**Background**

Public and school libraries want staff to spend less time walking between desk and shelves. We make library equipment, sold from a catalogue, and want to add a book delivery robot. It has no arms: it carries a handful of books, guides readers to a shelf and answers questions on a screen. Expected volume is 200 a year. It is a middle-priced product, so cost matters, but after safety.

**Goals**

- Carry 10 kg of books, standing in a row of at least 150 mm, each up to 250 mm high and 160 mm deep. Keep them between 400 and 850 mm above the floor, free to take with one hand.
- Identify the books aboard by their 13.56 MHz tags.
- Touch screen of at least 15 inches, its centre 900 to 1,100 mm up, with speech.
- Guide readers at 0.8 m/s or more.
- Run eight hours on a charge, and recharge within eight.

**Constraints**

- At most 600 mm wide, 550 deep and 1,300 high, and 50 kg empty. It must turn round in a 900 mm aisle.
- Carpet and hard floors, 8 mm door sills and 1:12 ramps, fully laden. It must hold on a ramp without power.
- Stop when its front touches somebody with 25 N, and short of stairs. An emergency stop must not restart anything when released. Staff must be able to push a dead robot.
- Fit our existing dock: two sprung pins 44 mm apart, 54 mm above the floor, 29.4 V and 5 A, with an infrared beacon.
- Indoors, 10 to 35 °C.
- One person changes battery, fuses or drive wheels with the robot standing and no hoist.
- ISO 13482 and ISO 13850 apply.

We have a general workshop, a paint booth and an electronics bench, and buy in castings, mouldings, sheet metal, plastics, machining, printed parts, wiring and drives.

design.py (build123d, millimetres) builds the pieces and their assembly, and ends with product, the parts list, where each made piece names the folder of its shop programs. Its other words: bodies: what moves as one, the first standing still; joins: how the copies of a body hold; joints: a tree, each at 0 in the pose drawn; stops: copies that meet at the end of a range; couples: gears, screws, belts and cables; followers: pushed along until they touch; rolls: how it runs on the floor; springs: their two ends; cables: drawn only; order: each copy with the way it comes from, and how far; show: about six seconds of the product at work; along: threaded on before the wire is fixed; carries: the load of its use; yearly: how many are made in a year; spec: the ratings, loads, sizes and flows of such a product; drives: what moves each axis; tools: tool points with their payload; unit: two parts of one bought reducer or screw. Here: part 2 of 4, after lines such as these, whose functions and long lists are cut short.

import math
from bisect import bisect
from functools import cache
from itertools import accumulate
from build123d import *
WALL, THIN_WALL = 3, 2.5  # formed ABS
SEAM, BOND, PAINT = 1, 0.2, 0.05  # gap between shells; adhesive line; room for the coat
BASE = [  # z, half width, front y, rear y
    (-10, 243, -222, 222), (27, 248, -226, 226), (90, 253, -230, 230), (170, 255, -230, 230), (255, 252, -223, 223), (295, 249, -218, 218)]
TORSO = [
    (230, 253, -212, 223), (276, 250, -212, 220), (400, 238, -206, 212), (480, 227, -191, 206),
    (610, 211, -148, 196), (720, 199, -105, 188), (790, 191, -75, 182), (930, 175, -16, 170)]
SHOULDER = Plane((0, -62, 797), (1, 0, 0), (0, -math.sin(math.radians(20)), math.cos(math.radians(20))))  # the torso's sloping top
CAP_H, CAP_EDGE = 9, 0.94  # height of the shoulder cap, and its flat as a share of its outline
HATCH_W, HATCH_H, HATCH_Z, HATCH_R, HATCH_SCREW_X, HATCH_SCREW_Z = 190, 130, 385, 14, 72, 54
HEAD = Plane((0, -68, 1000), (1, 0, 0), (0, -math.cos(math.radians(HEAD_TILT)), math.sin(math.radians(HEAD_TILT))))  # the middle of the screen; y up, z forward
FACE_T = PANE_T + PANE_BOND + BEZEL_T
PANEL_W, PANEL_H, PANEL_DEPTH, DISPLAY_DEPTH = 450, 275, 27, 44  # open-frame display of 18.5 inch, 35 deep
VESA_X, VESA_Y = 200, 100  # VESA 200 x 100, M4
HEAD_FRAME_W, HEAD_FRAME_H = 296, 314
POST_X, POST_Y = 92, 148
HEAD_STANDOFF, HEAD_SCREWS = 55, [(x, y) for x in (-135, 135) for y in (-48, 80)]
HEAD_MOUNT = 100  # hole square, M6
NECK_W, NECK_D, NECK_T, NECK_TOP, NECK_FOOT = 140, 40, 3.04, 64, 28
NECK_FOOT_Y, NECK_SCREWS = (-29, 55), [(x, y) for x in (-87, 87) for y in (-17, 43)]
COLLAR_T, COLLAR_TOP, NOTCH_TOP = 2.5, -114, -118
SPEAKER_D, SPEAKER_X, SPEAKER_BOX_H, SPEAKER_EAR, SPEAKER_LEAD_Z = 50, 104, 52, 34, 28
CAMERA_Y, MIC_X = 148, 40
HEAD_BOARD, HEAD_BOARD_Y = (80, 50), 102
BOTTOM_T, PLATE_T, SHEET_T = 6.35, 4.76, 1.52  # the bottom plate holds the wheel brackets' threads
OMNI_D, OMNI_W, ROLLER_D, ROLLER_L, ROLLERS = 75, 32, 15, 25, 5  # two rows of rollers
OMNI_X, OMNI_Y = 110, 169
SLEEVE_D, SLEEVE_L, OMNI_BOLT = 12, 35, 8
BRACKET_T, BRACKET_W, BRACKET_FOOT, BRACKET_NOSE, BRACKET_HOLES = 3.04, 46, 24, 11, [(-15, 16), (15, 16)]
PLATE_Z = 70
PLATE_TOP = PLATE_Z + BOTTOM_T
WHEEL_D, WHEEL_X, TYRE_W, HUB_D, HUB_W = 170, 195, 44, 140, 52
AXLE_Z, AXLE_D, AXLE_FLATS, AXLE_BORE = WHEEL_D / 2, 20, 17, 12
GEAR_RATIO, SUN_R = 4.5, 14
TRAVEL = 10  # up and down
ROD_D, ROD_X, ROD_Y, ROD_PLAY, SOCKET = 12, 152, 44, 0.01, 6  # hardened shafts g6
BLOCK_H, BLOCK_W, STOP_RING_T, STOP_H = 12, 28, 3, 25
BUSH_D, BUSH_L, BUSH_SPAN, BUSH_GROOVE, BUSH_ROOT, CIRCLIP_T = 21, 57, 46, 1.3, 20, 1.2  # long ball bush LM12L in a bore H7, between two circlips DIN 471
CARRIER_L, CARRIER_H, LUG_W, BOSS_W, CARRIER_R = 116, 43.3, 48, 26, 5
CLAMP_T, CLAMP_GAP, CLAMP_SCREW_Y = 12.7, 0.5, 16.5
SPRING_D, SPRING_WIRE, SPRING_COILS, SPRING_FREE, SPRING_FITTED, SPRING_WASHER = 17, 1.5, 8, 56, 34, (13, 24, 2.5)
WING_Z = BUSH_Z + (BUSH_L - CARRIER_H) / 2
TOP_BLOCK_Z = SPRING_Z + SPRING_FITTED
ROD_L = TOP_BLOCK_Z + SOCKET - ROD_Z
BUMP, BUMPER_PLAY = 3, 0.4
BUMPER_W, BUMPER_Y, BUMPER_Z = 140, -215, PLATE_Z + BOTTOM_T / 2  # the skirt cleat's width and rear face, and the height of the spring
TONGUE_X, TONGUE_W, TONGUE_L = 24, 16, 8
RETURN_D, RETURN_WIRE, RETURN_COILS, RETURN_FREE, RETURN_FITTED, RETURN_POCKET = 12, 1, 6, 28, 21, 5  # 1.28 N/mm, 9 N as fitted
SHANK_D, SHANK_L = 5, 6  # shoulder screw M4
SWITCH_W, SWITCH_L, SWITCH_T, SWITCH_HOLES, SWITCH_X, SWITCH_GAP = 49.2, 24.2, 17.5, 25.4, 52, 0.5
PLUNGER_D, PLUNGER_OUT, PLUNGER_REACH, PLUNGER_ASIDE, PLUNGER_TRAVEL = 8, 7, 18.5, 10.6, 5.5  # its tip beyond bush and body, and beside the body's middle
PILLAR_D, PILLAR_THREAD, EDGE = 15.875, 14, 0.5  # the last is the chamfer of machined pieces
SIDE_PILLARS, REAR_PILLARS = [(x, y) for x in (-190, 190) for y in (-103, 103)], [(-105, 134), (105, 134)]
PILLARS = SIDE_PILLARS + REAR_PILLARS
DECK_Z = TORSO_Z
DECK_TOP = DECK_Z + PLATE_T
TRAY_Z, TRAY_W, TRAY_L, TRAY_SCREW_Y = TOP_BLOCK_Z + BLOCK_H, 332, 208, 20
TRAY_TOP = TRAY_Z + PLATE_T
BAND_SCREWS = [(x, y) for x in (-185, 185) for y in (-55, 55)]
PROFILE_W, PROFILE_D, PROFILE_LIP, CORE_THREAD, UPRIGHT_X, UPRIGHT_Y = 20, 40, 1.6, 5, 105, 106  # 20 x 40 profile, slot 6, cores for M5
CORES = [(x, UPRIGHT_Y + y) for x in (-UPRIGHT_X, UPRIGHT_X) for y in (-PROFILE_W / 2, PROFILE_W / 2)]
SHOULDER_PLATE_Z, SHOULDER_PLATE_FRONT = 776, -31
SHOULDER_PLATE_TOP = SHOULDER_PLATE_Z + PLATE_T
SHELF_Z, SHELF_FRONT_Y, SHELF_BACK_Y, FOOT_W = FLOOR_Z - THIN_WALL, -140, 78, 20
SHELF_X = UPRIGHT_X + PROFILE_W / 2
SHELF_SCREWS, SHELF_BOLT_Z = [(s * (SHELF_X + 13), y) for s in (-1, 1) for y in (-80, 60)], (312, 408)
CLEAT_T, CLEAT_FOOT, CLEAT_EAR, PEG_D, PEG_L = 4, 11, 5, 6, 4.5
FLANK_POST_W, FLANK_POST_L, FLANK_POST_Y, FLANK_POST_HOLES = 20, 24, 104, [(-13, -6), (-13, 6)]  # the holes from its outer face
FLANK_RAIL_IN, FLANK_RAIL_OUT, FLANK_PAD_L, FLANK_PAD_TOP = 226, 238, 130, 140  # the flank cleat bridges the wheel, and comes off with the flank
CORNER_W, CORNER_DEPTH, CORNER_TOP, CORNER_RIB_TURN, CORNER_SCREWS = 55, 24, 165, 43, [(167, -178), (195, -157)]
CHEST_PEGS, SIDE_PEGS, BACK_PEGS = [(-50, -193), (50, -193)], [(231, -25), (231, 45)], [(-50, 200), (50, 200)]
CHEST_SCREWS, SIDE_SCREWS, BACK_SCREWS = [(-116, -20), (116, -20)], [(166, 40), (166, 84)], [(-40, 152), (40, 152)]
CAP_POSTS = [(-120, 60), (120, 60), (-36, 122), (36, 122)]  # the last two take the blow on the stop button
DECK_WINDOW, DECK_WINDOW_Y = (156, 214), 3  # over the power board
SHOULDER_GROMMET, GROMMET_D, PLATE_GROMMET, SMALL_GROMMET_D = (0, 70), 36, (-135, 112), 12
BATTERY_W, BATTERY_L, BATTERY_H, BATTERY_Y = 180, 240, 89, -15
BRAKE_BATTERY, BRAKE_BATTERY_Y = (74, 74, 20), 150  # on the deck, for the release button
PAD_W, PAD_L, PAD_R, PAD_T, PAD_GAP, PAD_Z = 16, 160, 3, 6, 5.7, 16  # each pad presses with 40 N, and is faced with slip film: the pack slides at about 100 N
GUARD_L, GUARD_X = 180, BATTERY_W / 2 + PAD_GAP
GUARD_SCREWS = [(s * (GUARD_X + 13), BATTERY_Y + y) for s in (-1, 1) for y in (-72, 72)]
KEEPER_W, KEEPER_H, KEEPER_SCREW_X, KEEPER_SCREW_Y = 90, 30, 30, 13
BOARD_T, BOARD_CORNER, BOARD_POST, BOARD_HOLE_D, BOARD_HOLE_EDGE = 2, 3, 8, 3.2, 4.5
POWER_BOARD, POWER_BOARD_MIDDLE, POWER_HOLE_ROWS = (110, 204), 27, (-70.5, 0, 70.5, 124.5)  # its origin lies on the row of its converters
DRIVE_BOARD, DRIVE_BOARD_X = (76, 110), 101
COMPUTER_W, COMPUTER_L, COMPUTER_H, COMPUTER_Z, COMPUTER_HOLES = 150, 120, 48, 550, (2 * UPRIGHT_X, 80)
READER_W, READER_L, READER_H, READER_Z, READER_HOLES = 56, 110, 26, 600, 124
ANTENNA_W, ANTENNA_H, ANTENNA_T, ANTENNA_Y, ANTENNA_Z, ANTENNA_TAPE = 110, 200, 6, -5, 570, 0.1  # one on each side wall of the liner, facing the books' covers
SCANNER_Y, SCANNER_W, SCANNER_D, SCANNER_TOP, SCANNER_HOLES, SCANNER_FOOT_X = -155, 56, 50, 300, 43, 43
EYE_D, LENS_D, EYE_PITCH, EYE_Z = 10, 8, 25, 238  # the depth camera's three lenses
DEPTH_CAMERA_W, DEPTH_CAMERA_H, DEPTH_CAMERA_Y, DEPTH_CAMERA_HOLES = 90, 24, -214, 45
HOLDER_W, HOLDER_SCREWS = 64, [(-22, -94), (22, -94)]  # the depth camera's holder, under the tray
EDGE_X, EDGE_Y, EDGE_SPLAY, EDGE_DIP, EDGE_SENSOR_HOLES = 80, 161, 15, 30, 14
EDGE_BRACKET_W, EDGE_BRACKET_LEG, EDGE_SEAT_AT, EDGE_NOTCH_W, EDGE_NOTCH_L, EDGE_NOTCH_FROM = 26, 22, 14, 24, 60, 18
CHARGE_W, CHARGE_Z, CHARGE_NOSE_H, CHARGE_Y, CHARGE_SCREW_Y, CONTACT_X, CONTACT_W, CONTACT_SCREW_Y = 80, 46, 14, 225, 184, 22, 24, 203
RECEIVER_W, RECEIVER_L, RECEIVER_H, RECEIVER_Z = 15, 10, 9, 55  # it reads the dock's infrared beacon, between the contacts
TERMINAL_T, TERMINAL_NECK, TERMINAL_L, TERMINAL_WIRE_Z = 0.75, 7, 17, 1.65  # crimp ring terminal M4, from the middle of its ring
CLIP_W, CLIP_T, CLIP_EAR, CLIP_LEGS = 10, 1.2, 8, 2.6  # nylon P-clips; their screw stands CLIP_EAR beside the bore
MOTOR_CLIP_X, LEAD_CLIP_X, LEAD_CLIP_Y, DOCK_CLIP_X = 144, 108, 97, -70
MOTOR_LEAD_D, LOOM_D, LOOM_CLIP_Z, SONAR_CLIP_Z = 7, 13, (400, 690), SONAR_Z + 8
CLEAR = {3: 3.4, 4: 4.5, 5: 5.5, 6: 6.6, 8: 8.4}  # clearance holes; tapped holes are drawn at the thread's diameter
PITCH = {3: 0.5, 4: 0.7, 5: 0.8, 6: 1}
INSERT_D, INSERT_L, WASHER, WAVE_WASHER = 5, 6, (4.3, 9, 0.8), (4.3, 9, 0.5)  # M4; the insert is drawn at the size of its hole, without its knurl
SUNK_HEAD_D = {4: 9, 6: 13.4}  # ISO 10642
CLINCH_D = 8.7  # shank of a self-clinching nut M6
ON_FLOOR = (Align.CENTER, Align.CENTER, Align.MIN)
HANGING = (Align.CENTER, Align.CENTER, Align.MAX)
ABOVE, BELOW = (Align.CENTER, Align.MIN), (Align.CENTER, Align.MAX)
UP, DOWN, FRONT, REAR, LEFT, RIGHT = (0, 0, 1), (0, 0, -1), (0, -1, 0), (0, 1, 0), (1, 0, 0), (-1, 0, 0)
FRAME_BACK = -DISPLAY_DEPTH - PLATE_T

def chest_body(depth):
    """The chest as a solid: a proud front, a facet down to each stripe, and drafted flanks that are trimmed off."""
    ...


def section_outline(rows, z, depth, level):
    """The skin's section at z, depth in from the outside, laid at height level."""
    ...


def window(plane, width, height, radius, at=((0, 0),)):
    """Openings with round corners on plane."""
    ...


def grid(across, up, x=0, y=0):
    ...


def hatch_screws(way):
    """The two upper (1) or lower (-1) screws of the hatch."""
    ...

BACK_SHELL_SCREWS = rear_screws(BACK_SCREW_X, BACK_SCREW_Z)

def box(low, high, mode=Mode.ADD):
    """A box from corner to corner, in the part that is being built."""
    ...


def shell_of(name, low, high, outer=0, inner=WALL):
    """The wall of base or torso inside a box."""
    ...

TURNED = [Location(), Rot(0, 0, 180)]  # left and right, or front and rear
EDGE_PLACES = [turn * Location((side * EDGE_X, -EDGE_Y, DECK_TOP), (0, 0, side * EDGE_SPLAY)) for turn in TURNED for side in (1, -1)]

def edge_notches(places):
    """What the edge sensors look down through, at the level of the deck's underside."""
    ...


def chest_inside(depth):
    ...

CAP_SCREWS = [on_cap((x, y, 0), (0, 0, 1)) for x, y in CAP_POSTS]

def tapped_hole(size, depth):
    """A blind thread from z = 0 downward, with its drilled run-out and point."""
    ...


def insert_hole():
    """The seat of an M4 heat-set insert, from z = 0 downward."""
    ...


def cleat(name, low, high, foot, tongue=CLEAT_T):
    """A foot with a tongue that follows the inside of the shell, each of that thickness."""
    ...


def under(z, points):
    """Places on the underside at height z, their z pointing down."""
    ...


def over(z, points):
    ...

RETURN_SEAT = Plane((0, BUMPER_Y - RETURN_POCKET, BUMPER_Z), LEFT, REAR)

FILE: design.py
def pegged(body, pegs):
    with BuildPart() as part:
        add(body)
        with Locations(*over(DECK_TOP, pegs)):
            Cylinder(PEG_D / 2, PEG_L, align=HANGING)
        chamfer(part.edges().group_by(Axis.Z)[0], 1)
    return part.part


def screwed(body, screws):
    with BuildPart() as part:
        add(body)
        with Locations(*over(SHOULDER_PLATE_TOP, screws)):
            Cylinder(CLEAR[4] / 2, 2 * CLEAT_EAR + 2, mode=Mode.SUBTRACT)
    return part.part


def make_chest_foot():
    with BuildPart() as foot:
        add(chest_body(WALL + BOND))
        box((-62, -250, DECK_TOP), (62, CHEST_PEGS[0][1] + 6, DECK_TOP + 32), Mode.INTERSECT)
        box((-70, -207, DECK_TOP + CLEAT_EAR), (70, -150, DECK_TOP + 40), Mode.SUBTRACT)
    return pegged(foot.part, CHEST_PEGS)


def make_chest_cleat():
    x, y = CHEST_SCREWS[1]
    with BuildPart() as part:
        add(chest_inside(WALL + BOND))
        box((-x - 9, -120, SHOULDER_PLATE_TOP), (x + 9, y + 8, SHOULDER_PLATE_TOP + 10), Mode.INTERSECT)
        box((9 - x, -46, SHOULDER_PLATE_Z), (x - 9, 0, 800), Mode.SUBTRACT)  # room for the neck
        box((-150, -46, SHOULDER_PLATE_TOP + CLEAT_EAR), (150, 0, 800), Mode.SUBTRACT)
    return screwed(part.part, CHEST_SCREWS)


@cache
def make_left_side_foot():
    (x, front), (_, rear) = SIDE_PEGS
    return pegged(cleat("torso", (x - 7, front - 10, DECK_TOP), (270, rear + 10, DECK_TOP + 35), CLEAT_EAR), SIDE_PEGS)


def make_right_side_foot():
    return mirror(make_left_side_foot(), Plane.YZ)


@cache
def make_left_side_cleat():
    (x, front), (_, rear) = SIDE_SCREWS
    return screwed(cleat("torso", (x - 8, front - 10, SHOULDER_PLATE_TOP), (270, rear + 10, SHOULDER_PLATE_TOP + 32), CLEAT_EAR), SIDE_SCREWS)


def make_right_side_cleat():
    return mirror(make_left_side_cleat(), Plane.YZ)


def make_back_foot():
    x, y = BACK_PEGS[1]
    return pegged(cleat("torso", (-x - 10, y - 7, DECK_TOP), (x + 10, 250, DECK_TOP + 18), CLEAT_EAR), BACK_PEGS)


def make_back_cleat():
    x, y = BACK_SCREWS[1]
    with BuildPart() as part:  # it stays on the shoulder plate when the back shell comes off
        add(cleat("torso", (-x - 10, y - 8, SHOULDER_PLATE_TOP), (x + 10, 250, SHOULDER_PLATE_TOP + 32), CLEAT_EAR, INSERT_L + 1))
        with Locations(*BACK_SHELL_SCREWS):
            Cylinder(INSERT_D / 2, 30, mode=Mode.SUBTRACT)
    return screwed(part.part, BACK_SCREWS)


def hatch_lug(way):
    low, high = sorted(HATCH_Z + way * v for v in (HATCH_SCREW_Z - 7, HATCH_H / 2 + 16))
    with BuildPart() as lug:
        add(shell_of("torso", (-HATCH_SCREW_X - 10, 150, low), (HATCH_SCREW_X + 10, 250, high), WALL + BOND, WALL + BOND + INSERT_L + 1))
        with Locations(*hatch_screws(way)):
            Cylinder(INSERT_D / 2, 30, mode=Mode.SUBTRACT)
    return lug.part


def make_upper_hatch_lug():
    return hatch_lug(1)


def make_lower_hatch_lug():
    return hatch_lug(-1)


def cap_post(k):
    """The post at that place of CAP_POSTS, about its foot."""
    top = Pos(-CAP_POSTS[k][0], -CAP_POSTS[k][1], -SHOULDER_PLATE_TOP) * SHOULDER.location * Pos(*CAP_SCREWS[k], CAP_H - WALL)
    with BuildPart() as post:
        with BuildSketch():
            with Locations((0, 2)):
                RectangleRounded(14, 20, 5)
        extrude(amount=120)
        split(bisect_by=Plane(top), keep=Keep.BOTTOM)
        with Locations(top, *under(0, [(0, 0)])):
            add(insert_hole(), mode=Mode.SUBTRACT)
    return post.part


def make_cap_post():
    return cap_post(0)


def make_button_post():
    return cap_post(2)


def make_neck_collar():  # in the head's coordinates
    with BuildPart() as collar:
        with BuildSketch(Plane.XZ.offset(-COLLAR_TOP)):
            with Locations((0, FRAME_BACK)):
                RectangleRounded(NECK_W + 2 * (COLLAR_T + 2.5), 2 * (NECK_D + COLLAR_T + 2), 6)
                RectangleRounded(NECK_W + 5, 2 * (NECK_D + 2), 6 - COLLAR_T, mode=Mode.SUBTRACT)
        extrude(amount=100)
        split(bisect_by=Plane.XY.offset(FRAME_BACK - 1), keep=Keep.BOTTOM)
        split(bisect_by=Plane(HEAD.location.inverse() * SHOULDER.offset(CAP_H + PAINT).location), keep=Keep.TOP)
    return collar.part


def make_face_post():
    with BuildPart() as post:
        with BuildSketch():
            RectangleRounded(44, 16, 4)
        extrude(amount=-3)
        Cylinder(6, DISPLAY_DEPTH - FACE_T - BOND, align=HANGING)
        fillet(post.edges().filter_by(GeomType.CIRCLE).filter_by(lambda e: abs(e.radius - 6) < 0.1).sort_by(Axis.Z)[-1], 1.5)
        with Locations(*under(FACE_T + BOND - DISPLAY_DEPTH, [(0, 0)])):
            add(insert_hole(), mode=Mode.SUBTRACT)
    return post.part


def make_speaker_box():
    with BuildPart() as cup:
        with BuildSketch():
            SlotOverall(2 * SPEAKER_EAR + 12, 14, rotation=90)
        extrude(amount=CLEAT_EAR)
        Cylinder(SPEAKER_D / 2 + 2.5, SPEAKER_BOX_H, align=ON_FLOOR)
        with Locations((0, 0, SPEAKER_BOX_H)):
            CounterBoreHole(SPEAKER_D / 2 - 1.5, SPEAKER_D / 2 + 0.2, 3, SPEAKER_BOX_H - 2)
        with Locations((0, SPEAKER_EAR), (0, -SPEAKER_EAR)):
            Cylinder(CLEAR[4] / 2, 20, mode=Mode.SUBTRACT)
        with Locations(Location((0, SPEAKER_D / 2, SPEAKER_LEAD_Z), (90, 0, 0))):
            Cylinder(2.5, 12, mode=Mode.SUBTRACT)  # for the lead
    return cup.part


CHARGE_SCREWS = [(x, CHARGE_SCREW_Y) for x in (-30, 30)]
CONTACT_SCREWS = [(x, CONTACT_SCREW_Y) for x in (-CONTACT_X, CONTACT_X)]


def make_charge_block():
    with BuildPart() as block:
        with BuildSketch(Plane.YZ):
            rear, nose, step = CHARGE_SCREW_Y - 8, CHARGE_Z + CHARGE_NOSE_H, CONTACT_SCREW_Y - 8
            Polygon((rear, CHARGE_Z + 8), (rear + 8, CHARGE_Z), (CHARGE_Y - 2, CHARGE_Z), (CHARGE_Y, CHARGE_Z + 2), (CHARGE_Y, nose), (step + 10, nose), (step, PLATE_Z), (rear, PLATE_Z), align=None)
        extrude(amount=CHARGE_W / 2, both=True)
        with Locations(*over(PLATE_Z, CHARGE_SCREWS), *under(CHARGE_Z, CONTACT_SCREWS)):
            add(insert_hole(), mode=Mode.SUBTRACT)
        half = RECEIVER_W / 2 + BOND
        box((-half, CHARGE_Y - RECEIVER_L - BOND, RECEIVER_Z - RECEIVER_H / 2 - BOND), (half, CHARGE_Y, PLATE_Z), Mode.SUBTRACT)  # the dock receiver's seat
        with Locations(Location((0, CHARGE_Y, RECEIVER_Z), (90, 0, 0))):
            Cylinder(3, 120, mode=Mode.SUBTRACT)  # for its lead
    return block.part


# ================================================================ plates and bent sheet
def drilled(plan, thickness, holes):
    """A plate on the sketch, with holes given as (diameter, places)."""
    level = plan.bounding_box().min.Z
    with BuildPart() as plate:
        extrude(plan, thickness, dir=(0, 0, 1))
        with BuildSketch(Plane.XY.offset(level)):
            for size, places in holes:
                with Locations(*places):
                    Circle(size / 2)
        extrude(amount=thickness, mode=Mode.SUBTRACT)
    return plate.part


def both_ends(points):
    return [*points, *((-x, -y) for x, y in points)]


def both_sides(points):
    return [*points, *((-x, y) for x, y in points)]


def in_plan(places, points):
    """Where the points of each placed piece lie, seen from above."""
    return [tuple((at * Pos(point)).position)[:2] for at in places for point in points]


RODS, ROD_ENDS = grid(2 * ROD_X, 2 * ROD_Y), [(0, -ROD_Y), (0, ROD_Y)]
OMNI_WHEELS = [turn * Plane((OMNI_X, y, OMNI_D / 2), DOWN, LEFT).location for turn in TURNED for y in (-OMNI_Y, OMNI_Y)]
WHEEL_BRACKETS = [Location(at.position + Vector(s * SLEEVE_L / 2, 0), (0, 0, -90 * s)) for at in OMNI_WHEELS for s in (-1, 1)]
WHEEL_BRACKET_SCREWS = in_plan(WHEEL_BRACKETS, BRACKET_HOLES)
SWITCHES = [Location((s * SWITCH_X, BUMPER_Y + SWITCH_GAP, PLATE_TOP + SWITCH_T / 2), (0, 90 - 90 * s, 0)) for s in (1, -1)]
SWITCH_FIXINGS = [(s * SWITCH_HOLES / 2 - PLUNGER_ASIDE, PLUNGER_REACH + SWITCH_L - 5) for s in (-1, 1)]
SWITCH_SCREWS = in_plan(SWITCHES, SWITCH_FIXINGS)
FLANK_POSTS = [turn * Pos(FLANK_RAIL_IN, y, PLATE_TOP) for turn in TURNED for y in (-FLANK_POST_Y, FLANK_POST_Y)]
CORNER_PLACES = [Pos(0, BUMP), TURNED[1]]  # the front ones stand back by the bumper's travel
KEEPERS = [Location((0, BATTERY_Y + way * BATTERY_L / 2, PLATE_TOP), (0, 0, 90 - 90 * way)) for way in (-1, 1)]
KEEPER_SCREWS = [(x, BATTERY_Y + way * (BATTERY_L / 2 + KEEPER_SCREW_Y)) for way in (-1, 1) for x in (-KEEPER_SCREW_X, KEEPER_SCREW_X)]
POST_SCREWS = in_plan(CORNER_PLACES, CORNER_SCREWS) + in_plan(CORNER_PLACES, [(-x, y) for x, y in CORNER_SCREWS]) + in_plan(FLANK_POSTS, FLANK_POST_HOLES)
EDGE_FEET = both_sides([(EDGE_SENSOR_HOLES / 2, EDGE_SEAT_AT)])
EDGE_SCREWS = in_plan(EDGE_PLACES, EDGE_FEET)
EDGE_SEAT = Plane(Location((0, 0, 0), (EDGE_DIP, 0, 0)) * Location((0, 0, EDGE_SEAT_AT), (-90, 0, 0)))  # under a bracket's leaning leg
EDGE_SENSOR_SCREWS = both_sides([(EDGE_SENSOR_HOLES / 2, 0)])
DEPTH_CAMERA = Plane((0, DEPTH_CAMERA_Y + DEPTH_CAMERA_H, EYE_Z), (1, 0, 0), (0, 1, 0))
DEPTH_CAMERA_SCREWS = both_sides([(DEPTH_CAMERA_HOLES / 2, 0)])
SCANNER_FEET = both_sides([(SCANNER_FOOT_X, SCANNER_Y)])


def board_holes(size, x=0, y=0):
    """A screw in each corner."""
    return grid(*(length - 2 * BOARD_HOLE_EDGE for length in size), x, y)


POWER_HOLES = both_sides([(POWER_BOARD[0] / 2 - BOARD_HOLE_EDGE, y) for y in POWER_HOLE_ROWS])
TRAY_POSTS = [(x, y - POWER_BOARD_MIDDLE) for x, y in POWER_HOLES] + board_holes(DRIVE_BOARD, DRIVE_BOARD_X) + board_holes(DRIVE_BOARD, -DRIVE_BOARD_X)
TRAY_SCREWS, TRAY_SCREW_PAIR = grid(2 * ROD_X, 2 * TRAY_SCREW_Y), [(0, -TRAY_SCREW_Y), (0, TRAY_SCREW_Y)]
CLIPS = {  # bore, and places: the lead runs along y, and the screw stands at +x
    "Dock lead clip": (6, [Plane((DOCK_CLIP_X, PLATE_GROMMET[1], PLATE_Z), FRONT, DOWN).location]),
    "Motor lead clip": (MOTOR_LEAD_D, [Plane((s * MOTOR_CLIP_X, -LEAD_CLIP_Y, TRAY_TOP), (s, 0, 0), UP).location for s in (1, -1)]),
    "Feedback lead clip": (6, [Plane((s * LEAD_CLIP_X, LEAD_CLIP_Y, TRAY_TOP), (s, 0, 0), UP).location for s in (1, -1)]),
    "Loom clip": (LOOM_D, [Plane((s * (UPRIGHT_X - PROFILE_W / 2), UPRIGHT_Y + PROFILE_W / 2 - LOOM_D / 2 - CLIP_EAR, z), REAR, (-s, 0, 0)).location
                           for s, heights in ((1, LOOM_CLIP_Z[:1]), (-1, LOOM_CLIP_Z)) for z in heights])}


def clip_screws(*names, z=0):
    return [at * Pos(CLIPS[name][0] / 2 + CLIP_EAR, 0, z) for name in names for at in CLIPS[name][1]]


def clip_holes(*names):
    return [tuple(at.position)[:2] for at in clip_screws(*names)]


def make_bottom_plate():
    nose, seat, bay = BUMPER_Y + BUMP, RETURN_SEAT.origin.Y + RETURN_FITTED, WHEEL_D + 8
    with BuildSketch(Plane.XY.offset(PLATE_Z)) as plan:
        add(section_outline(BASE, PLATE_Z, WALL + BUMP + 2, 0))
        with Locations(*both_sides([(WHEEL_X + HUB_W / 2, 0)])):
            RectangleRounded(2 * HUB_W + 5, bay, 6, mode=Mode.SUBTRACT)  # open to the side, where the motor goes in
        with Locations((ROD_X - 6, 0), (6 - ROD_X, 0)):
            RectangleRounded(60, LUG_W + 4, 6, mode=Mode.SUBTRACT)  # the carrier's lug and the motor's lead dip into it
        with Locations(*grid(2 * OMNI_X, 2 * OMNI_Y)):
            RectangleRounded(SLEEVE_L + 1, BRACKET_W, 3, mode=Mode.SUBTRACT)
        with Locations((0, nose)):
            RectangleRounded(BUMPER_W + 10, 40, 2, align=BELOW, mode=Mode.SUBTRACT)
        with Locations((-TONGUE_X, nose), (TONGUE_X, nose)):
            RectangleRounded(TONGUE_W, 2 * TONGUE_L, 2)
        with Locations((0, seat)):  # the bumper spring's seat, and the pin that it stands on
            RectangleRounded(RETURN_D + 10, 40, 2, align=BELOW, mode=Mode.SUBTRACT)
            RectangleRounded(RETURN_D - 5, RETURN_FITTED, 2)
    with BuildPart() as plate:
        add(drilled(plan.sketch, BOTTOM_T, [
            (CLEAR[6], RODS + SIDE_PILLARS), (5, WHEEL_BRACKET_SCREWS + GUARD_SCREWS + KEEPER_SCREWS), (4, SWITCH_SCREWS + clip_holes("Dock lead clip")),
            (SMALL_GROMMET_D, [PLATE_GROMMET]), (CLEAR[4], POST_SCREWS)]))
        fillet([edge for edge in plate.edges().filter_by(Axis.Z) if abs(edge.center().X) > FLANK_RAIL_IN and abs(abs(edge.center().Y) - bay / 2) < 0.01], 2)
        for size, places in ((4, over(PLATE_TOP, CHARGE_SCREWS)), (6, under(PLATE_Z, REAR_PILLARS))):
            with Locations(*places):
                CounterSinkHole(CLEAR[size] / 2, SUNK_HEAD_D[size] / 2, BOTTOM_T, 90)  # flush, so that the battery slides over them and the omni wheels run under them
    return plate.part


def make_deck():
    with BuildSketch(Plane.XY.offset(DECK_Z)) as plan:
        add(section_outline(TORSO, DECK_TOP, WALL + 2, 0))
        with Locations((0, DECK_WINDOW_Y)):
            RectangleRounded(*DECK_WINDOW, 20, mode=Mode.SUBTRACT)
        add(Pos(0, 0, -DECK_Z) * edge_notches(EDGE_PLACES), mode=Mode.SUBTRACT)
    return drilled(plan.sketch, PLATE_T, [
        (CLEAR[6], PILLARS), (CLEAR[CORE_THREAD], CORES), (4, SHELF_SCREWS + BAND_SCREWS + EDGE_SCREWS + SCANNER_FEET),
        (PEG_D + 0.8, CHEST_PEGS + both_sides(SIDE_PEGS) + BACK_PEGS), (SCANNER_D + 3, [(0, SCANNER_Y)])])


def make_shoulder_plate():
    with BuildSketch(Plane.XY.offset(SHOULDER_PLATE_Z)) as plan:
        add(section_outline(TORSO, SHOULDER_PLATE_TOP, WALL + 6, 0))
        with Locations((0, SHOULDER_PLATE_FRONT)):
            Rectangle(500, 300, align=ABOVE, mode=Mode.INTERSECT)
    return drilled(plan.sketch, PLATE_T, [
        (CLEAR[CORE_THREAD], CORES), (CLINCH_D, NECK_SCREWS), (4, CHEST_SCREWS + both_sides(SIDE_SCREWS) + BACK_SCREWS), (CLEAR[4], CAP_POSTS), (GROMMET_D, [SHOULDER_GROMMET])])


def make_tray():  # it ties the two top blocks together
    with BuildSketch(Plane.XY.offset(TRAY_Z)) as plan:
        RectangleRounded(TRAY_W, TRAY_L, 12)
    return drilled(plan.sketch, PLATE_T, [(CLEAR[6], TRAY_SCREWS), (4, HOLDER_SCREWS + clip_holes("Motor lead clip", "Feedback lead clip")), (3, TRAY_POSTS)])


FACE_POSTS = grid(2 * POST_X, 2 * POST_Y)
SPEAKER_SCREWS = grid(2 * SPEAKER_X, 2 * SPEAKER_EAR)
HEAD_POSTS = board_holes(HEAD_BOARD, 0, HEAD_BOARD_Y)


def make_head_frame():  # in the head's coordinates
    with BuildSketch(Plane.XY.offset(FRAME_BACK)) as plan:
        RectangleRounded(HEAD_FRAME_W, 188, 12)
        RectangleRounded(2 * POST_X + 24, HEAD_FRAME_H, 12)
        fillet([v for v in plan.vertices() if abs(abs(v.X) - POST_X - 12) < 0.1 and abs(v.Y) < 100], 12)
        RectangleRounded(64, 64, 10, mode=Mode.SUBTRACT)  # the display's plugs
        with Locations((0, -100)):
            RectangleRounded(150, 60, 12, mode=Mode.SUBTRACT)
        with Locations((0, CAMERA_Y - 4)):
            SlotOverall(30, 12, mode=Mode.SUBTRACT)  # the camera's lead
    return drilled(plan.sketch, PLATE_T, [
        (CLEAR[4], grid(VESA_X, VESA_Y) + FACE_POSTS + HEAD_SCREWS), (CLINCH_D, grid(HEAD_MOUNT, HEAD_MOUNT)), (4, SPEAKER_SCREWS), (3, HEAD_POSTS)])


def bent_section(plane, points, thickness):
    """The section of a bent strip that lies to the left of the points; its inner radius is one thickness."""
    points = [Vector(p) for p in points]
    left = [Vector(0, 0, 1).cross(b - a).normalized() for a, b in zip(points, points[1:])]
    shifts = [left[0], *((a + b) / (1 + a.dot(b)) for a, b in zip(left, left[1:])), left[-1]]
    other = [p + s * thickness for p, s in zip(points, shifts)]
    with BuildSketch(plane) as section:
        add(Face(Wire.make_polygon([*points, *other[::-1]])))
        for k, (a, b) in enumerate(zip(left, left[1:]), 1):
            outside, inside = (points[k], other[k]) if a.cross(b).Z > 0 else (other[k], points[k])
            fillet(section.vertices().sort_by_distance(outside)[0], 2 * thickness)
            fillet(section.vertices().sort_by_distance(inside)[0], thickness)
    return section.sketch


def hat_section(half, floor, top, foot=FOOT_W):
    """A hat across x, by its inside."""
    return bent_section(Plane.XZ, [(-half - foot, floor), (-half, floor), (-half, top), (half, top), (half, floor), (half + foot, floor)], SHEET_T)


def make_wheel_bracket():  # about the omni wheel's axle, its inner face on y = 0
    top, half = PLATE_Z - OMNI_D / 2, BRACKET_W / 2
    with BuildPart() as bracket:
        extrude(bent_section(Plane.YZ, [(BRACKET_FOOT, top), (0, top), (0, -BRACKET_NOSE)], BRACKET_T), half, both=True)
        with BuildSketch(Plane.XZ) as side:
            edge = [(BRACKET_NOSE, -BRACKET_NOSE), (half, top - 4 * BRACKET_T), (half, top)]
            Polygon(*edge, *((-x, z) for x, z in edge[::-1]), align=None)
            fillet(side.vertices().group_by(Axis.Y)[0], 6)
            Circle(CLEAR[OMNI_BOLT] / 2, mode=Mode.SUBTRACT)
        extrude(amount=BRACKET_FOOT, both=True, mode=Mode.INTERSECT)
        with Locations(*over(top, BRACKET_HOLES)):
            Cylinder(CLEAR[5] / 2, 10, mode=Mode.SUBTRACT)
    return bracket.part


def make_battery_guard():
    with BuildPart() as guard:
        extrude(Pos(0, BATTERY_Y) * hat_section(GUARD_X, PLATE_TOP, PLATE_TOP + BATTERY_H + PAD_GAP), GUARD_L / 2, both=True)
        with Locations(*over(PLATE_TOP, GUARD_SCREWS)):
            Cylinder(CLEAR[6] / 2, 10, mode=Mode.SUBTRACT)
        extrude(window(Plane.YZ, 56, 36, 8, [(BATTERY_Y + y, PLATE_TOP + BATTERY_H / 2) for y in (-40, 40)]), 150, both=True, mode=Mode.SUBTRACT)
    return guard.part


def make_battery_keeper():  # its face on y = 0
    with BuildPart() as keeper:
        extrude(bent_section(Plane.YZ, [(0, KEEPER_H), (0, 0), (KEEPER_SCREW_Y + 9, 0)], SHEET_T), KEEPER_W / 2, both=True)
        with Locations((-KEEPER_SCREW_X, KEEPER_SCREW_Y), (KEEPER_SCREW_X, KEEPER_SCREW_Y)):
            Cylinder(CLEAR[6] / 2, 10, mode=Mode.SUBTRACT)
    return keeper.part


def make_battery_pad():  # drawn unsqueezed
    with BuildPart() as pad:
        with BuildSketch():
            RectangleRounded(PAD_W, PAD_L, PAD_R)
        extrude(amount=PAD_T)
    return pad.part


def make_scanner_bracket():
    with BuildPart() as bracket:
        extrude(Pos(0, SCANNER_Y) * hat_section(SCANNER_W / 2 + 4, DECK_TOP, SCANNER_TOP, 18), SCANNER_W / 2, both=True)
        with Locations(*over(DECK_TOP, SCANNER_FEET)):
            Cylinder(CLEAR[4] / 2, 10, mode=Mode.SUBTRACT)
        with Locations(*over(SCANNER_TOP, grid(SCANNER_HOLES, SCANNER_HOLES, 0, SCANNER_Y))):
            Cylinder(CLEAR[3] / 2, 10, mode=Mode.SUBTRACT)
    return bracket.part


def make_edge_bracket():  # its foot on z = 0; its leg leans out along -y
    tip = Vector(0, EDGE_BRACKET_LEG).rotate(Axis.Z, EDGE_DIP)
    with BuildPart() as bracket:
        extrude(bent_section(Plane.YZ, [tip, (0, 0), (EDGE_BRACKET_LEG, 0)], SHEET_T), EDGE_BRACKET_W / 2, both=True)
        with Locations(*EDGE_FEET):
            Cylinder(CLEAR[4] / 2, 6, mode=Mode.SUBTRACT)
        with Locations(EDGE_SEAT):
            with Locations(*EDGE_SENSOR_SCREWS):
                Cylinder(CLEAR[3] / 2, 6, mode=Mode.SUBTRACT)
    return bracket.part


def make_camera_holder():  # it holds the depth camera on the frame, free of the skirt
    back, low = DEPTH_CAMERA.origin.Y, TRAY_Z - SHEET_T
    with BuildPart() as holder:
        extrude(bent_section(Plane.YZ, [(back, EYE_Z + 11), (back, low), (HOLDER_SCREWS[0][1] + 20, low)], SHEET_T), HOLDER_W / 2, both=True)
        with Locations(*over(low, HOLDER_SCREWS)):
            Cylinder(CLEAR[4] / 2, 6, mode=Mode.SUBTRACT)
        with BuildSketch(DEPTH_CAMERA):
            Circle(6)  # for the plug
            with Locations(*DEPTH_CAMERA_SCREWS):
                Circle(CLEAR[3] / 2)
        extrude(amount=SHEET_T, mode=Mode.SUBTRACT)
    return holder.part


SHELF_BOLT_Y = UPRIGHT_Y + PROFILE_W / 2 - PROFILE_W


def make_shelf():  # its legs also brace the uprights
    rear = UPRIGHT_Y + PROFILE_D / 2
    with BuildPart() as shelf:
        extrude(Pos(0, SHELF_FRONT_Y) * hat_section(SHELF_X, DECK_TOP, SHELF_Z - SHEET_T), rear - SHELF_FRONT_Y, dir=(0, 1, 0))
        box((-150, SHELF_BACK_Y, SHELF_Z - 12), (150, 150, SHELF_Z + 1), Mode.SUBTRACT)
        extrude(window(Plane.YZ, 76, 100, 12, [(y, (DECK_TOP + SHELF_Z) / 2) for y in (-80, 16)]), 150, both=True, mode=Mode.SUBTRACT)
        with Locations(*over(DECK_TOP, SHELF_SCREWS)):
            Cylinder(CLEAR[5] / 2, 10, mode=Mode.SUBTRACT)
        with BuildSketch(Plane.YZ):
            with Locations(*[(SHELF_BOLT_Y, z) for z in SHELF_BOLT_Z]):
                Circle(CLEAR[5] / 2)
        extrude(amount=150, both=True, mode=Mode.SUBTRACT)
    return shelf.part


def make_neck():  # a channel that leans with the head, and two feet
    half, (front, rear), knee = NECK_W / 2, NECK_FOOT_Y, SHOULDER_PLATE_TOP + 2 * NECK_T
    web_foot, flange_foot = (HEAD.from_local_coords((0, -192, z)) for z in (FRAME_BACK - 2 * NECK_T - 2, FRAME_BACK - NECK_D))
    with BuildPart() as neck:
        across = Plane(HEAD.from_local_coords((0, NECK_TOP, FRAME_BACK)), (1, 0, 0), HEAD.y_dir)
        extrude(bent_section(across, [(-half, NECK_D), (-half, 0), (half, 0), (half, NECK_D)], NECK_T), NECK_TOP + 192, dir=-HEAD.y_dir)
        with BuildSketch(Plane.YZ.offset(half - NECK_T), Plane.YZ.offset(-half)):
            Polygon((front, knee), (rear, knee), (rear, knee + 10), (flange_foot.Y, flange_foot.Z), (web_foot.Y, web_foot.Z), align=None)
        extrude(amount=NECK_T)
        foot = bent_section(Plane.XZ.offset(-front), [(half - NECK_T, knee + 2), (half - NECK_T, SHOULDER_PLATE_TOP), (half + NECK_FOOT, SHOULDER_PLATE_TOP)], NECK_T)
        mirror(extrude(foot, rear - front, dir=(0, 1, 0)), Plane.YZ)
        with Locations(*over(SHOULDER_PLATE_TOP, NECK_SCREWS)):
            Cylinder(CLEAR[6] / 2, 10, mode=Mode.SUBTRACT)
        with BuildSketch(HEAD.offset(FRAME_BACK)):
            RectangleRounded(64, 64, 10)
            with GridLocations(HEAD_MOUNT, HEAD_MOUNT, 2, 2):
                Circle(CLEAR[6] / 2)
        extrude(amount=-NECK_T, mode=Mode.SUBTRACT)
    return neck.part


def make_charge_contact():  # it meets the dock's sprung pins; the block's nose keeps it from turning
    with BuildPart() as contact:
        extrude(bent_section(Plane.YZ, [(CHARGE_Y, CHARGE_Z + CHARGE_NOSE_H - 1), (CHARGE_Y, CHARGE_Z), (CONTACT_SCREW_Y - TERMINAL_NECK + 0.5, CHARGE_Z)], SHEET_T), CONTACT_W / 2, both=True)
        with Locations((0, CONTACT_SCREW_Y, CHARGE_Z)):
            Cylinder(CLEAR[4] / 2, 10, mode=Mode.SUBTRACT)
    return contact.part


# ================================================================ machined pieces
def tapped_rod(diameter, length):
    with BuildPart() as rod:
        Cylinder(diameter / 2, length, align=ON_FLOOR)
        chamfer(rod.edges().filter_by(GeomType.CIRCLE), EDGE)
        with Locations(Pos(0, 0, length), *under(0, [(0, 0)])):
            add(tapped_hole(6, PILLAR_THREAD), mode=Mode.SUBTRACT)
    return rod.part


def make_pillar():
    return tapped_rod(PILLAR_D, DECK_Z - PLATE_TOP)

def make_guide_rod():
    return tapped_rod(ROD_D - ROD_PLAY, ROD_L)


def make_rod_foot():
    with BuildPart() as foot:
        Cylinder(BLOCK_W / 2, BLOCK_H, align=ON_FLOOR)
        chamfer(foot.edges().filter_by(GeomType.CIRCLE), EDGE)
        with Locations((0, 0, BLOCK_H)):
            CounterBoreHole(CLEAR[6] / 2, ROD_D / 2, SOCKET)
            CounterSinkHole(CLEAR[6] / 2, ROD_D / 2 + EDGE, EDGE, 90)
    return foot.part


def make_top_block():  # its sockets open at z = 0
    with BuildPart() as block:
        with BuildSketch():
            RectangleRounded(BLOCK_W, CARRIER_L, 6)
        extrude(amount=-BLOCK_H)
        with Locations(*ROD_ENDS):
            CounterBoreHole(CLEAR[6] / 2, ROD_D / 2, SOCKET)
            CounterSinkHole(CLEAR[6] / 2, ROD_D / 2 + EDGE, EDGE, 90)
        with Locations(*under(-BLOCK_H, ROD_ENDS)):
            CounterSinkHole(CLEAR[6] / 2, SUNK_HEAD_D[6] / 2, SOCKET, 90)  # flush, so that the tray slides over them
        with Locations((0, 0), *TRAY_SCREW_PAIR):
            Hole(3)  # M6 for the bump stop and the tray
    return block.part


CARRIER_FOOT, AXLE_SLOT = CLAMP_GAP - AXLE_FLATS / 2, AXLE_D + 0.2
CARRIER_WING, CARRIER_BOSS = WING_Z - AXLE_Z, TOP_BLOCK_Z - STOP_H - TRAVEL - AXLE_Z


def carrier_outline():
    """The wheel carrier seen along the axle, which is its origin."""
    top = CARRIER_WING + CARRIER_H
    half = [(LUG_W / 2, CARRIER_FOOT), (LUG_W / 2, CARRIER_WING), (CARRIER_L / 2, CARRIER_WING), (CARRIER_L / 2, top), (BOSS_W / 2, top), (BOSS_W / 2, CARRIER_BOSS)]
    with BuildSketch(Plane.YZ) as side:
        Polygon(*half, *((-y, z) for y, z in half[::-1]), align=None)
        inside = [v for v in side.vertices() if any(math.dist((abs(v.X), v.Y), half[k]) < 0.01 for k in (1, 4))]
        outside = [v for v in side.vertices() if v not in inside]
        fillet(inside, CARRIER_R)
        fillet([side.vertices().sort_by_distance(v)[0] for v in outside], 1.5)
    return side.sketch


def make_wheel_carrier():
    with BuildPart() as carrier:
        extrude(carrier_outline(), BLOCK_W / 2, both=True)
        with Locations((0, 0, AXLE_FLATS / 2)):
            Box(2 * BLOCK_W, AXLE_SLOT, 2 * AXLE_FLATS, align=HANGING, mode=Mode.SUBTRACT)  # the axle lies here on its flat
        for face in (Plane.XY.offset(CARRIER_WING + CARRIER_H), Plane((0, 0, CARRIER_WING), (1, 0, 0), (0, 0, -1))):
            with Locations(face):
                with Locations(*ROD_ENDS):
                    CounterSinkHole(BUSH_D / 2, BUSH_D / 2 + EDGE, CARRIER_H, 90)
        with Locations(*under(CARRIER_FOOT, [(0, -CLAMP_SCREW_Y), (0, CLAMP_SCREW_Y)])):
            add(tapped_hole(6, PILLAR_THREAD), mode=Mode.SUBTRACT)
    return carrier.part


def make_axle_clamp():
    with BuildPart() as clamp:
        with BuildSketch():
            RectangleRounded(BLOCK_W, LUG_W, 4)
        extrude(amount=-CLAMP_T)
        with Locations((0, -CLAMP_SCREW_Y), (0, CLAMP_SCREW_Y)):
            Hole(CLEAR[6] / 2)
    return clamp.part


def coil(outside, wire, length):
    with BuildPart() as spring:
        Cylinder(outside / 2, length, align=ON_FLOOR)
        Cylinder(outside / 2 - wire, length, align=ON_FLOOR, mode=Mode.SUBTRACT)
    return spring.part


def make_spring():
    return coil(SPRING_D, SPRING_WIRE, SPRING_FITTED)


def make_bumper_spring():
    return coil(RETURN_D, RETURN_WIRE, RETURN_FITTED)


def profile_points():
    """The outline of the 20 x 40 profile with its six slots."""
    slot = [(-3.1, 0), (-3.1, PROFILE_LIP), (-5.4, PROFILE_LIP), (-5.4, 3.5), (-2.9, 6)]
    slot += [(-along, deep) for along, deep in slot[::-1]]
    x, y = PROFILE_W / 2, PROFILE_D / 2
    half = [(1 - x, -y), *((along, deep - y) for along, deep in slot), (x - 1, -y), (x, 1 - y), *((x - deep, at + along) for at in (-x, x) for along, deep in slot), (x, y - 1)]
    return both_ends(half)


PROFILE_VOID = [(-3, -6), (3, -6), (7.5, -1.5), (7.5, 1.5), (3, 6), (-3, 6), (-7.5, 1.5), (-7.5, -1.5)]
PROFILE_CORES = [(0, -PROFILE_W / 2), (0, PROFILE_W / 2)]
UPRIGHT_L = SHOULDER_PLATE_Z - DECK_TOP


def make_upright():
    with BuildPart() as upright:
        with BuildSketch():
            Polygon(*profile_points(), align=None)
            Polygon(*PROFILE_VOID, align=None, mode=Mode.SUBTRACT)
            with Locations(*PROFILE_CORES):
                Circle((CORE_THREAD - PITCH[CORE_THREAD]) / 2, mode=Mode.SUBTRACT)
        extrude(amount=UPRIGHT_L)
        with Locations(*over(UPRIGHT_L, PROFILE_CORES), *under(0, PROFILE_CORES)):
            Hole(CORE_THREAD / 2, PILLAR_THREAD)
    return upright.part


# ================================================================ circuit boards
def board(size, holes=None, middle=0):
    with BuildSketch() as plan:
        with Locations((0, middle)):
            RectangleRounded(*size, BOARD_CORNER)
    return drilled(plan.sketch, BOARD_T, [(BOARD_HOLE_D, holes or board_holes(size))])


def make_power_board():
    return board(POWER_BOARD, POWER_HOLES, POWER_BOARD_MIDDLE)


def make_drive_board():
    return board(DRIVE_BOARD)


def make_head_board():
    return board(HEAD_BOARD)


# ================================================================ bought parts
def turned(points):
    """A ring or drum about z from its (radius, z) section."""
    with BuildPart() as part:
        with BuildSketch(Plane.XZ):
            Polygon(*points, align=None)
        revolve(axis=Axis.Z)
    return part.part


def ring(bore, outside, low, high):
    return turned([(bore / 2, low), (outside / 2, low), (outside / 2, high), (bore / 2, high)])


@cache
def screw(standard, size, length):
    """ISO 4762 cap screw or ISO 7380 button screw."""
    head, high, key = {"ISO4762": {3: (5.5, 3, 2.5), 4: (7, 4, 3), 5: (8.5, 5, 4), 6: (10, 6, 5), 8: (13, 8, 6)}, "ISO7380": {3: (5.7, 1.65, 2), 4: (7.6, 2.2, 2.5), 5: (9.5, 2.75, 3)}}[standard][size]
    crown = [(head / 2, 0.9 * high), (0.45 * head, high)] if standard == "ISO4762" else [(head / 2, 0.2 * high), (0.42 * head, 0.6 * high), (0.65 * key, high)]
    with BuildPart() as part:
        add(turned([(0, -length), (0.4 * size, -length), (size / 2, 0.1 * size - length), (size / 2, 0), (head / 2, 0), *crown, (0, high)]))
        with BuildSketch(Plane.XY.offset(high)):
            RegularPolygon(key / 2, 6, major_radius=False)
        extrude(amount=-0.55 * high, mode=Mode.SUBTRACT)
    return part.part


def sunk_screw(size, length):
    """ISO 10642; its head is flush with z = 0."""
    head = SUNK_HEAD_D[size]
    with BuildPart() as part:
        add(turned([(0, -length), (0.4 * size, -length), (size / 2, 0.1 * size - length), (size / 2, (size - head) / 2), (head / 2, 0), (0, 0)]))
        with BuildSketch():
            RegularPolygon({4: 2.5, 6: 4}[size] / 2, 6, major_radius=False)
        extrude(amount=-0.375 * size, mode=Mode.SUBTRACT)
    return part.part


def make_leg_screw():  # a shoulder screw; its shoulder seats on z = 0
    r, top = SHANK_D / 2, SHANK_L + 4
    with BuildPart() as part:
        add(turned([(0, -8), (1.6, -8), (2, -7.6), (2, -2), (1.5, -2), (1.5, 0), (r, 0), (r, SHANK_L), (4.5, SHANK_L), (4.5, top - 0.4), (4.1, top), (0, top)]))
        with BuildSketch(Plane.XY.offset(top)):
            RegularPolygon(1.25, 6, major_radius=False)
        extrude(amount=-2, mode=Mode.SUBTRACT)
    return part.part


def nut(flats, thread, low, high):
    with BuildPart() as part:
        with BuildSketch(Plane.XY.offset(low)):
            RegularPolygon(flats / 2, 6, major_radius=False)
            Circle(thread / 2, mode=Mode.SUBTRACT)
        extrude(amount=high - low)
    return part.part


def make_omni_nut():  # ISO 7040
    with BuildPart() as part:
        add(nut(13, OMNI_BOLT, 0, 6.8))
        add(turned([(OMNI_BOLT / 2, 6.8), (6.1, 6.8), (5.2, 9.2), (OMNI_BOLT / 2, 9.2)]))
    return part.part


def make_insert():
    return ring(4, INSERT_D, -INSERT_L, 0)


def make_clinch_nut():  # M6; its body on z = 0
    return turned([(3, -0.9), (CLINCH_D / 2, -0.9), (CLINCH_D / 2, 0), (5.5, 0), (5.5, 4), (3, 4)])


def make_board_standoff():  # M3, its stud below z = 0
    with BuildPart() as part:
        with BuildSketch():
            RegularPolygon(2.75, 6, major_radius=False, rotation=30)
        extrude(amount=BOARD_POST)
        add(turned([(0, 0), (1.2, 0), (1.2, -0.75), (1.5, -0.75), (1.5, -5.7), (1.2, -6), (0, -6)]))
        with Locations((0, 0, BOARD_POST)):
            Hole(1.5, 6)
    return part.part


def make_head_standoff():  # M4 at both ends
    with BuildPart() as part:
        with BuildSketch():
            RegularPolygon(3.5, 6, major_radius=False, rotation=30)
        extrude(amount=HEAD_STANDOFF)
        with Locations(Pos(0, 0, HEAD_STANDOFF), *under(0, [(0, 0)])):
            Hole(2, 10)
    return part.part


def hammer_nut(size):
    """It bears on the slot's lips at z = 0; the slot runs along x."""
    with BuildPart() as nut:
        for length, height in ((10, -3.1), (5.8, 1.3)):
            with BuildSketch() as plan:
                Rectangle(5.8, length)
                fillet([v for v in plan.vertices() if v.X * v.Y > 0], 2.6)  # so that it turns one way
            extrude(amount=height)
        with BuildSketch(Plane.YZ):
            Polygon((-5, 2), (-5, -2.1), (-4, -3.1), (4, -3.1), (5, -2.1), (5, 2), align=None)
        extrude(amount=3, both=True, mode=Mode.INTERSECT)
        Cylinder(size / 2, 20, mode=Mode.SUBTRACT)
    return nut.part


def p_clip(bore):
    """Drawn closed, its lower leg on z = 0."""
    r, bend, screw_x = (bore + CLIP_T) / 2, 1 + CLIP_T / 2, bore / 2 + CLIP_EAR
    middle, upper, end = r + CLIP_T / 2, CLIP_LEGS - CLIP_T / 2, screw_x + 5
    fall = math.asin((middle - upper - bend) / (r + bend))
    with BuildPart() as clip:
        with BuildLine(Plane.XZ) as path:
            Line((end, CLIP_T / 2), (0, CLIP_T / 2))
            CenterArc((0, middle), r, -90, -270 - math.degrees(fall))
            turn = CenterArc(((r + bend) * math.cos(fall), upper + bend), bend, 180 - math.degrees(fall), 90 + math.degrees(fall))
            Line(turn @ 1, (end, upper))
        with BuildSketch(Plane((end, 0, CLIP_T / 2), (0, 1, 0), (-1, 0, 0))):
            Rectangle(CLIP_W, CLIP_T)
        sweep(path=path.line)
        with Locations((screw_x, 0)):
            Cylinder(2.2, 10, mode=Mode.SUBTRACT)
        fillet(clip.edges().filter_by(Axis.Z).group_by(Axis.X)[-1], 0.4 * CLIP_W)
    return clip.part


def make_sonar_lead_clip():  # its tape on z = 0; the lead runs along x
    with BuildPart() as clip:
        with BuildSketch():
            RectangleRounded(13, 13, 2)
        extrude(amount=1.5)
        with BuildSketch(Plane.YZ):
            with Locations((0, 3)):
                Circle(2.5)
                Circle(1.5, mode=Mode.SUBTRACT)
                Rectangle(2, 5, align=ABOVE, mode=Mode.SUBTRACT)
        extrude(amount=3, both=True)
    return clip.part


def make_ring_terminal():  # its ring on z = 0; the wire leaves along x
    with BuildPart() as terminal:
        with BuildSketch():
            Circle(4)
            Rectangle(TERMINAL_NECK + 1, 2.8, align=(Align.MIN, Align.CENTER))
            Circle(2.15, mode=Mode.SUBTRACT)
        extrude(amount=TERMINAL_T)
        with BuildSketch(Plane.YZ.offset(TERMINAL_NECK)):
            with Locations((0, TERMINAL_WIRE_Z)):
                Circle(2.15)
                Circle(1.3, mode=Mode.SUBTRACT)
        extrude(amount=TERMINAL_L - TERMINAL_NECK)
    return terminal.part


def make_bush():  # it stands on z = 0
    with BuildPart() as bush:
        add(ring(ROD_D + 0.04, BUSH_D, 0, BUSH_L))
        chamfer(bush.edges().filter_by(GeomType.CIRCLE).group_by(SortBy.RADIUS)[-1], 0.4)
        for low in ((BUSH_L - BUSH_SPAN) / 2, (BUSH_L + BUSH_SPAN) / 2 - BUSH_GROOVE):
            add(ring(BUSH_ROOT, 2 * BUSH_D, low, low + BUSH_GROOVE), mode=Mode.SUBTRACT)
    return bush.part


def make_circlip():  # on z = 0, its lugs along -y
    r = BUSH_ROOT / 2
    with BuildPart() as clip:
        with BuildSketch():
            with Locations((0, 0.5)):
                Circle(r + 2.2)
            Rectangle(11.6, r + 4.1, align=(Align.CENTER, Align.MAX))
            Circle(r + 4.1, mode=Mode.INTERSECT)
            Circle(r, mode=Mode.SUBTRACT)
            Rectangle(3.6, 2 * r, align=(Align.CENTER, Align.MAX), mode=Mode.SUBTRACT)
            with Locations((-3.8, -r - 1.5), (3.8, -r - 1.5)):
                Circle(1, mode=Mode.SUBTRACT)  # for the pliers
        extrude(amount=CIRCLIP_T)
    return clip.part


def make_bump_stop():
    return turned([(0, -10), (3, -10), (3, 0), (10, 0), (10, STOP_H - 2), (8, STOP_H), (0, STOP_H)])


def grommet(hole, panel):
    """For a panel from z = 0 to that thickness."""
    r, wall = hole / 2, hole / 12 + 1
    return turned([(r - wall, -2), (r - 0.3, -2), (r + 0.35 * wall, -0.6), (r + 0.35 * wall, 0), (r, 0), (r, panel), (r + wall, panel), (r + wall, panel + 2), (r - wall, panel + 2)])


# The hub motor, about the middle of its tyre, z outward. Its inside has no teeth or encoder, and its planets are one with their carrier
HUB_END, BEARING_D, BEARING_W = HUB_W / 2, 37, 9  # 6904
AXLE_COLLAR, AXLE_END = ROD_X + BLOCK_W / 2 - WHEEL_X, ROD_X - BLOCK_W / 2 - WHEEL_X
GEAR_Z = (6, 12.5)


def make_motor_axle():
    r, bore = AXLE_D / 2, AXLE_BORE / 2
    with BuildPart() as axle:
        add(turned([(bore, AXLE_END), (r, AXLE_END), (r, AXLE_COLLAR), (r + 2.5, AXLE_COLLAR), (r + 2.5, -HUB_END), (r, -HUB_END), (r, HUB_END), (0, HUB_END), (0, -8), (bore, -8)]))
        with Locations(*[(0, s * (AXLE_FLATS / 2 + 5), AXLE_COLLAR) for s in (-1, 1)]):
            Box(30, 10, 40, align=HANGING, mode=Mode.SUBTRACT)
    return axle.part


def make_motor_stator():
    with BuildPart() as stator:
        add(turned([(AXLE_D / 2, -14), (41, -14), (41, -12), (58, -12), (58, 2), (38, 2), (38, -11), (14, -11), (14, 2), (AXLE_D / 2, 2)]))
        with PolarLocations(53, 18):
            Box(14, 2.5, 40, mode=Mode.SUBTRACT)  # slots of the winding
    return stator.part


def make_motor_rotor():  # magnet bell and sun wheel
    return turned([(AXLE_D / 2 + 0.1, 3), (58.6, 3), (58.6, -12), (64.5, -12), (64.5, 5), (SUN_R, 5), (SUN_R, GEAR_Z[1]), (AXLE_D / 2 + 0.1, GEAR_Z[1])])


def make_motor_brake():  # coil, springs and armature, in the hollow of the stator; drawn lifted
    return ring(28, 74, -11, 0.7)


def make_brake_disc():  # the lining on the rotor
    return ring(46, 72, 1, 3)


def make_motor_planets():  # with their carrier, which is fast on the axle
    radius = SUN_R * (GEAR_RATIO - 1) / 2
    with BuildPart() as planets:
        add(ring(AXLE_D, 2 * (SUN_R + radius + 7), GEAR_Z[1] + 0.5, HUB_END - BEARING_W - 0.5))
        with Locations((0, 0, GEAR_Z[0])):
            with PolarLocations(SUN_R + radius, 3):
                Cylinder(radius - 0.2, GEAR_Z[1] - GEAR_Z[0], align=ON_FLOOR)
                Cylinder(4, GEAR_Z[1] - GEAR_Z[0] + 1, align=ON_FLOOR)
    return planets.part


def make_motor_hub():  # with the ring gear
    r, seat, gear = HUB_D / 2, HUB_END - BEARING_W, SUN_R * GEAR_RATIO
    return turned([(r - 4, -20), (r, -20), (r, 22), (30, 22), (24, HUB_END), (BEARING_D / 2, HUB_END), (BEARING_D / 2, seat + 1), (r - 4, seat + 1),
                   (r - 4, GEAR_Z[1]), (gear, GEAR_Z[1]), (gear, GEAR_Z[0]), (r - 4, GEAR_Z[0])])


def make_motor_cover():
    r = HUB_D / 2
    return turned([(BEARING_D / 2, -HUB_END), (24, -HUB_END), (30, -23), (r, -23), (r, -20), (24, -20), (22, BEARING_W - HUB_END), (BEARING_D / 2, BEARING_W - HUB_END)])


def make_motor_bearing():
    return ring(AXLE_D, BEARING_D, -BEARING_W / 2, BEARING_W / 2)


def make_tyre():
    with BuildPart() as tyre:
        add(ring(HUB_D, WHEEL_D, -TYRE_W / 2, TYRE_W / 2))
        fillet(tyre.edges().filter_by(GeomType.CIRCLE).group_by(SortBy.RADIUS)[-1], 9)
    return tyre.part


def make_omni_wheel():  # about its axle; its rollers are one with its hub, and its bearings aren't drawn
    belly, row = (OMNI_D - ROLLER_D) / 2, (OMNI_W - ROLLER_D) / 2
    with BuildPart() as roller:
        with BuildSketch():
            Circle(OMNI_D / 2)
            with Locations((belly, 0)):
                Rectangle(ROLLER_D, ROLLER_L, align=(Align.MIN, Align.CENTER), mode=Mode.INTERSECT)
        revolve(axis=Axis((belly, 0, 0), REAR))
        with Locations(Location((belly, 0, 0), (90, 0, 0))):
            Cylinder(2, ROLLER_L + 5)
    with BuildPart() as wheel:
        Cylinder(belly - ROLLER_D / 2 - 2, OMNI_W)
        for z, turn in ((row, 0), (-row, 180 / ROLLERS)):
            with BuildSketch(Plane.XY.offset(z)):
                Circle(OMNI_D / 2 - 1.5)
                with PolarLocations(belly, ROLLERS, turn):
                    Rectangle(ROLLER_D + 2, ROLLER_L + 1, mode=Mode.SUBTRACT)
            extrude(amount=ROLLER_D / 3, both=True)
            for k in range(ROLLERS):
                add(Location((0, 0, z), (0, 0, turn + 360 * k / ROLLERS)) * roller.part)
        Hole(SLEEVE_D / 2 + 0.05)
    return wheel.part


def make_omni_sleeve():  # the bolt clamps it between the brackets
    bore, r, end, face = OMNI_BOLT / 2 + 0.1, SLEEVE_D / 2, SLEEVE_L / 2, OMNI_W / 2 + 0.1
    half = [(bore, end), (r + 2, end), (r + 2, face), (r, face)]
    return turned([*half, *((radius, -z) for radius, z in half[::-1])])


def make_bumper_switch():  # about the tip of its plunger, which points along -y
    with BuildPart() as switch:
        with BuildSketch():
            with Locations((-PLUNGER_ASIDE, PLUNGER_REACH)):
                RectangleRounded(SWITCH_W, SWITCH_L, 3, align=ABOVE)
            with Locations(*SWITCH_FIXINGS):
                Circle(2.1, mode=Mode.SUBTRACT)
        extrude(amount=SWITCH_T / 2, both=True)
        with Locations(Location((0, PLUNGER_OUT, 0), (-90, 0, 0))):
            Cylinder(6, PLUNGER_REACH - PLUNGER_OUT, align=ON_FLOOR)
            Cylinder(PLUNGER_D / 2 + 0.05, PLUNGER_REACH, align=ON_FLOOR, mode=Mode.SUBTRACT)
        with Locations((-PLUNGER_ASIDE, PLUNGER_REACH + SWITCH_L)):
            with GridLocations(18, 0, 3, 1):
                Box(8, 4, 10, align=(Align.CENTER, Align.MIN, Align.CENTER))  # terminals
    return switch.part


def make_switch_plunger():
    with BuildPart() as plunger:
        with Locations(Rot(-90, 0, 0)):
            Cylinder(PLUNGER_D / 2, PLUNGER_REACH, align=ON_FLOOR)
        fillet(plunger.edges().group_by(Axis.Y)[0], 2)
    return plunger.part


def case(width, length, height, radius, ears=None, holes=(), size=4):
    """A box on z = 0; ears (width, length) is a flange 2 thick with holes."""
    with BuildPart() as part:
        with BuildSketch():
            RectangleRounded(width, length, radius)
        extrude(amount=height)
        if ears:
            with BuildSketch():
                RectangleRounded(*ears, 3)
                with Locations(*holes):
                    Circle(CLEAR[size] / 2, mode=Mode.SUBTRACT)
            extrude(amount=2)
    return part.part


def make_battery():
    with BuildPart() as battery:
        add(case(BATTERY_W, BATTERY_L, BATTERY_H, 5))
        box((-12, BATTERY_L / 2, 56), (12, BATTERY_L / 2 + 4, 68))  # XT60 socket
        with BuildSketch(Plane.XY.offset(KEEPER_H + 4)):
            with Locations((0, BATTERY_L / 2)):
                RectangleRounded(110, 48, 16)
                RectangleRounded(106, 44, 14, mode=Mode.SUBTRACT)
        extrude(amount=20)  # its pull strap
    return battery.part


def make_brake_battery():
    return case(*BRAKE_BATTERY, 3)


def make_computer():
    with BuildPart() as computer:
        add(case(COMPUTER_W, COMPUTER_L, COMPUTER_H, 4, (COMPUTER_HOLES[0] + 14, COMPUTER_HOLES[1] + 14), grid(*COMPUTER_HOLES), 5))
        with Locations((0, 0, COMPUTER_H)):
            with GridLocations(10, 0, 14, 1):
                Box(6, 2 * COMPUTER_L, 16, mode=Mode.SUBTRACT)  # cooling fins
    return computer.part


READER_SCREWS = both_ends([(0, READER_HOLES / 2)])


def make_tag_reader():
    return case(READER_W, READER_L, READER_H, 3, (20, READER_HOLES + 14), READER_SCREWS, 5)


def make_antenna():
    return case(ANTENNA_W, ANTENNA_H, ANTENNA_T, 10)


def make_dock_receiver():  # its window on y = 0; a fin parts its two eyes
    with BuildPart() as receiver:
        Box(RECEIVER_W, RECEIVER_L, RECEIVER_H, align=(Align.CENTER, Align.MAX, Align.CENTER))
        with BuildSketch(Plane.XZ):
            with GridLocations(RECEIVER_W / 2, 0, 2, 1):
                Circle(2.5)
        extrude(amount=4, mode=Mode.SUBTRACT)
    return receiver.part


SCANNER_SCREWS = grid(SCANNER_HOLES, SCANNER_HOLES)
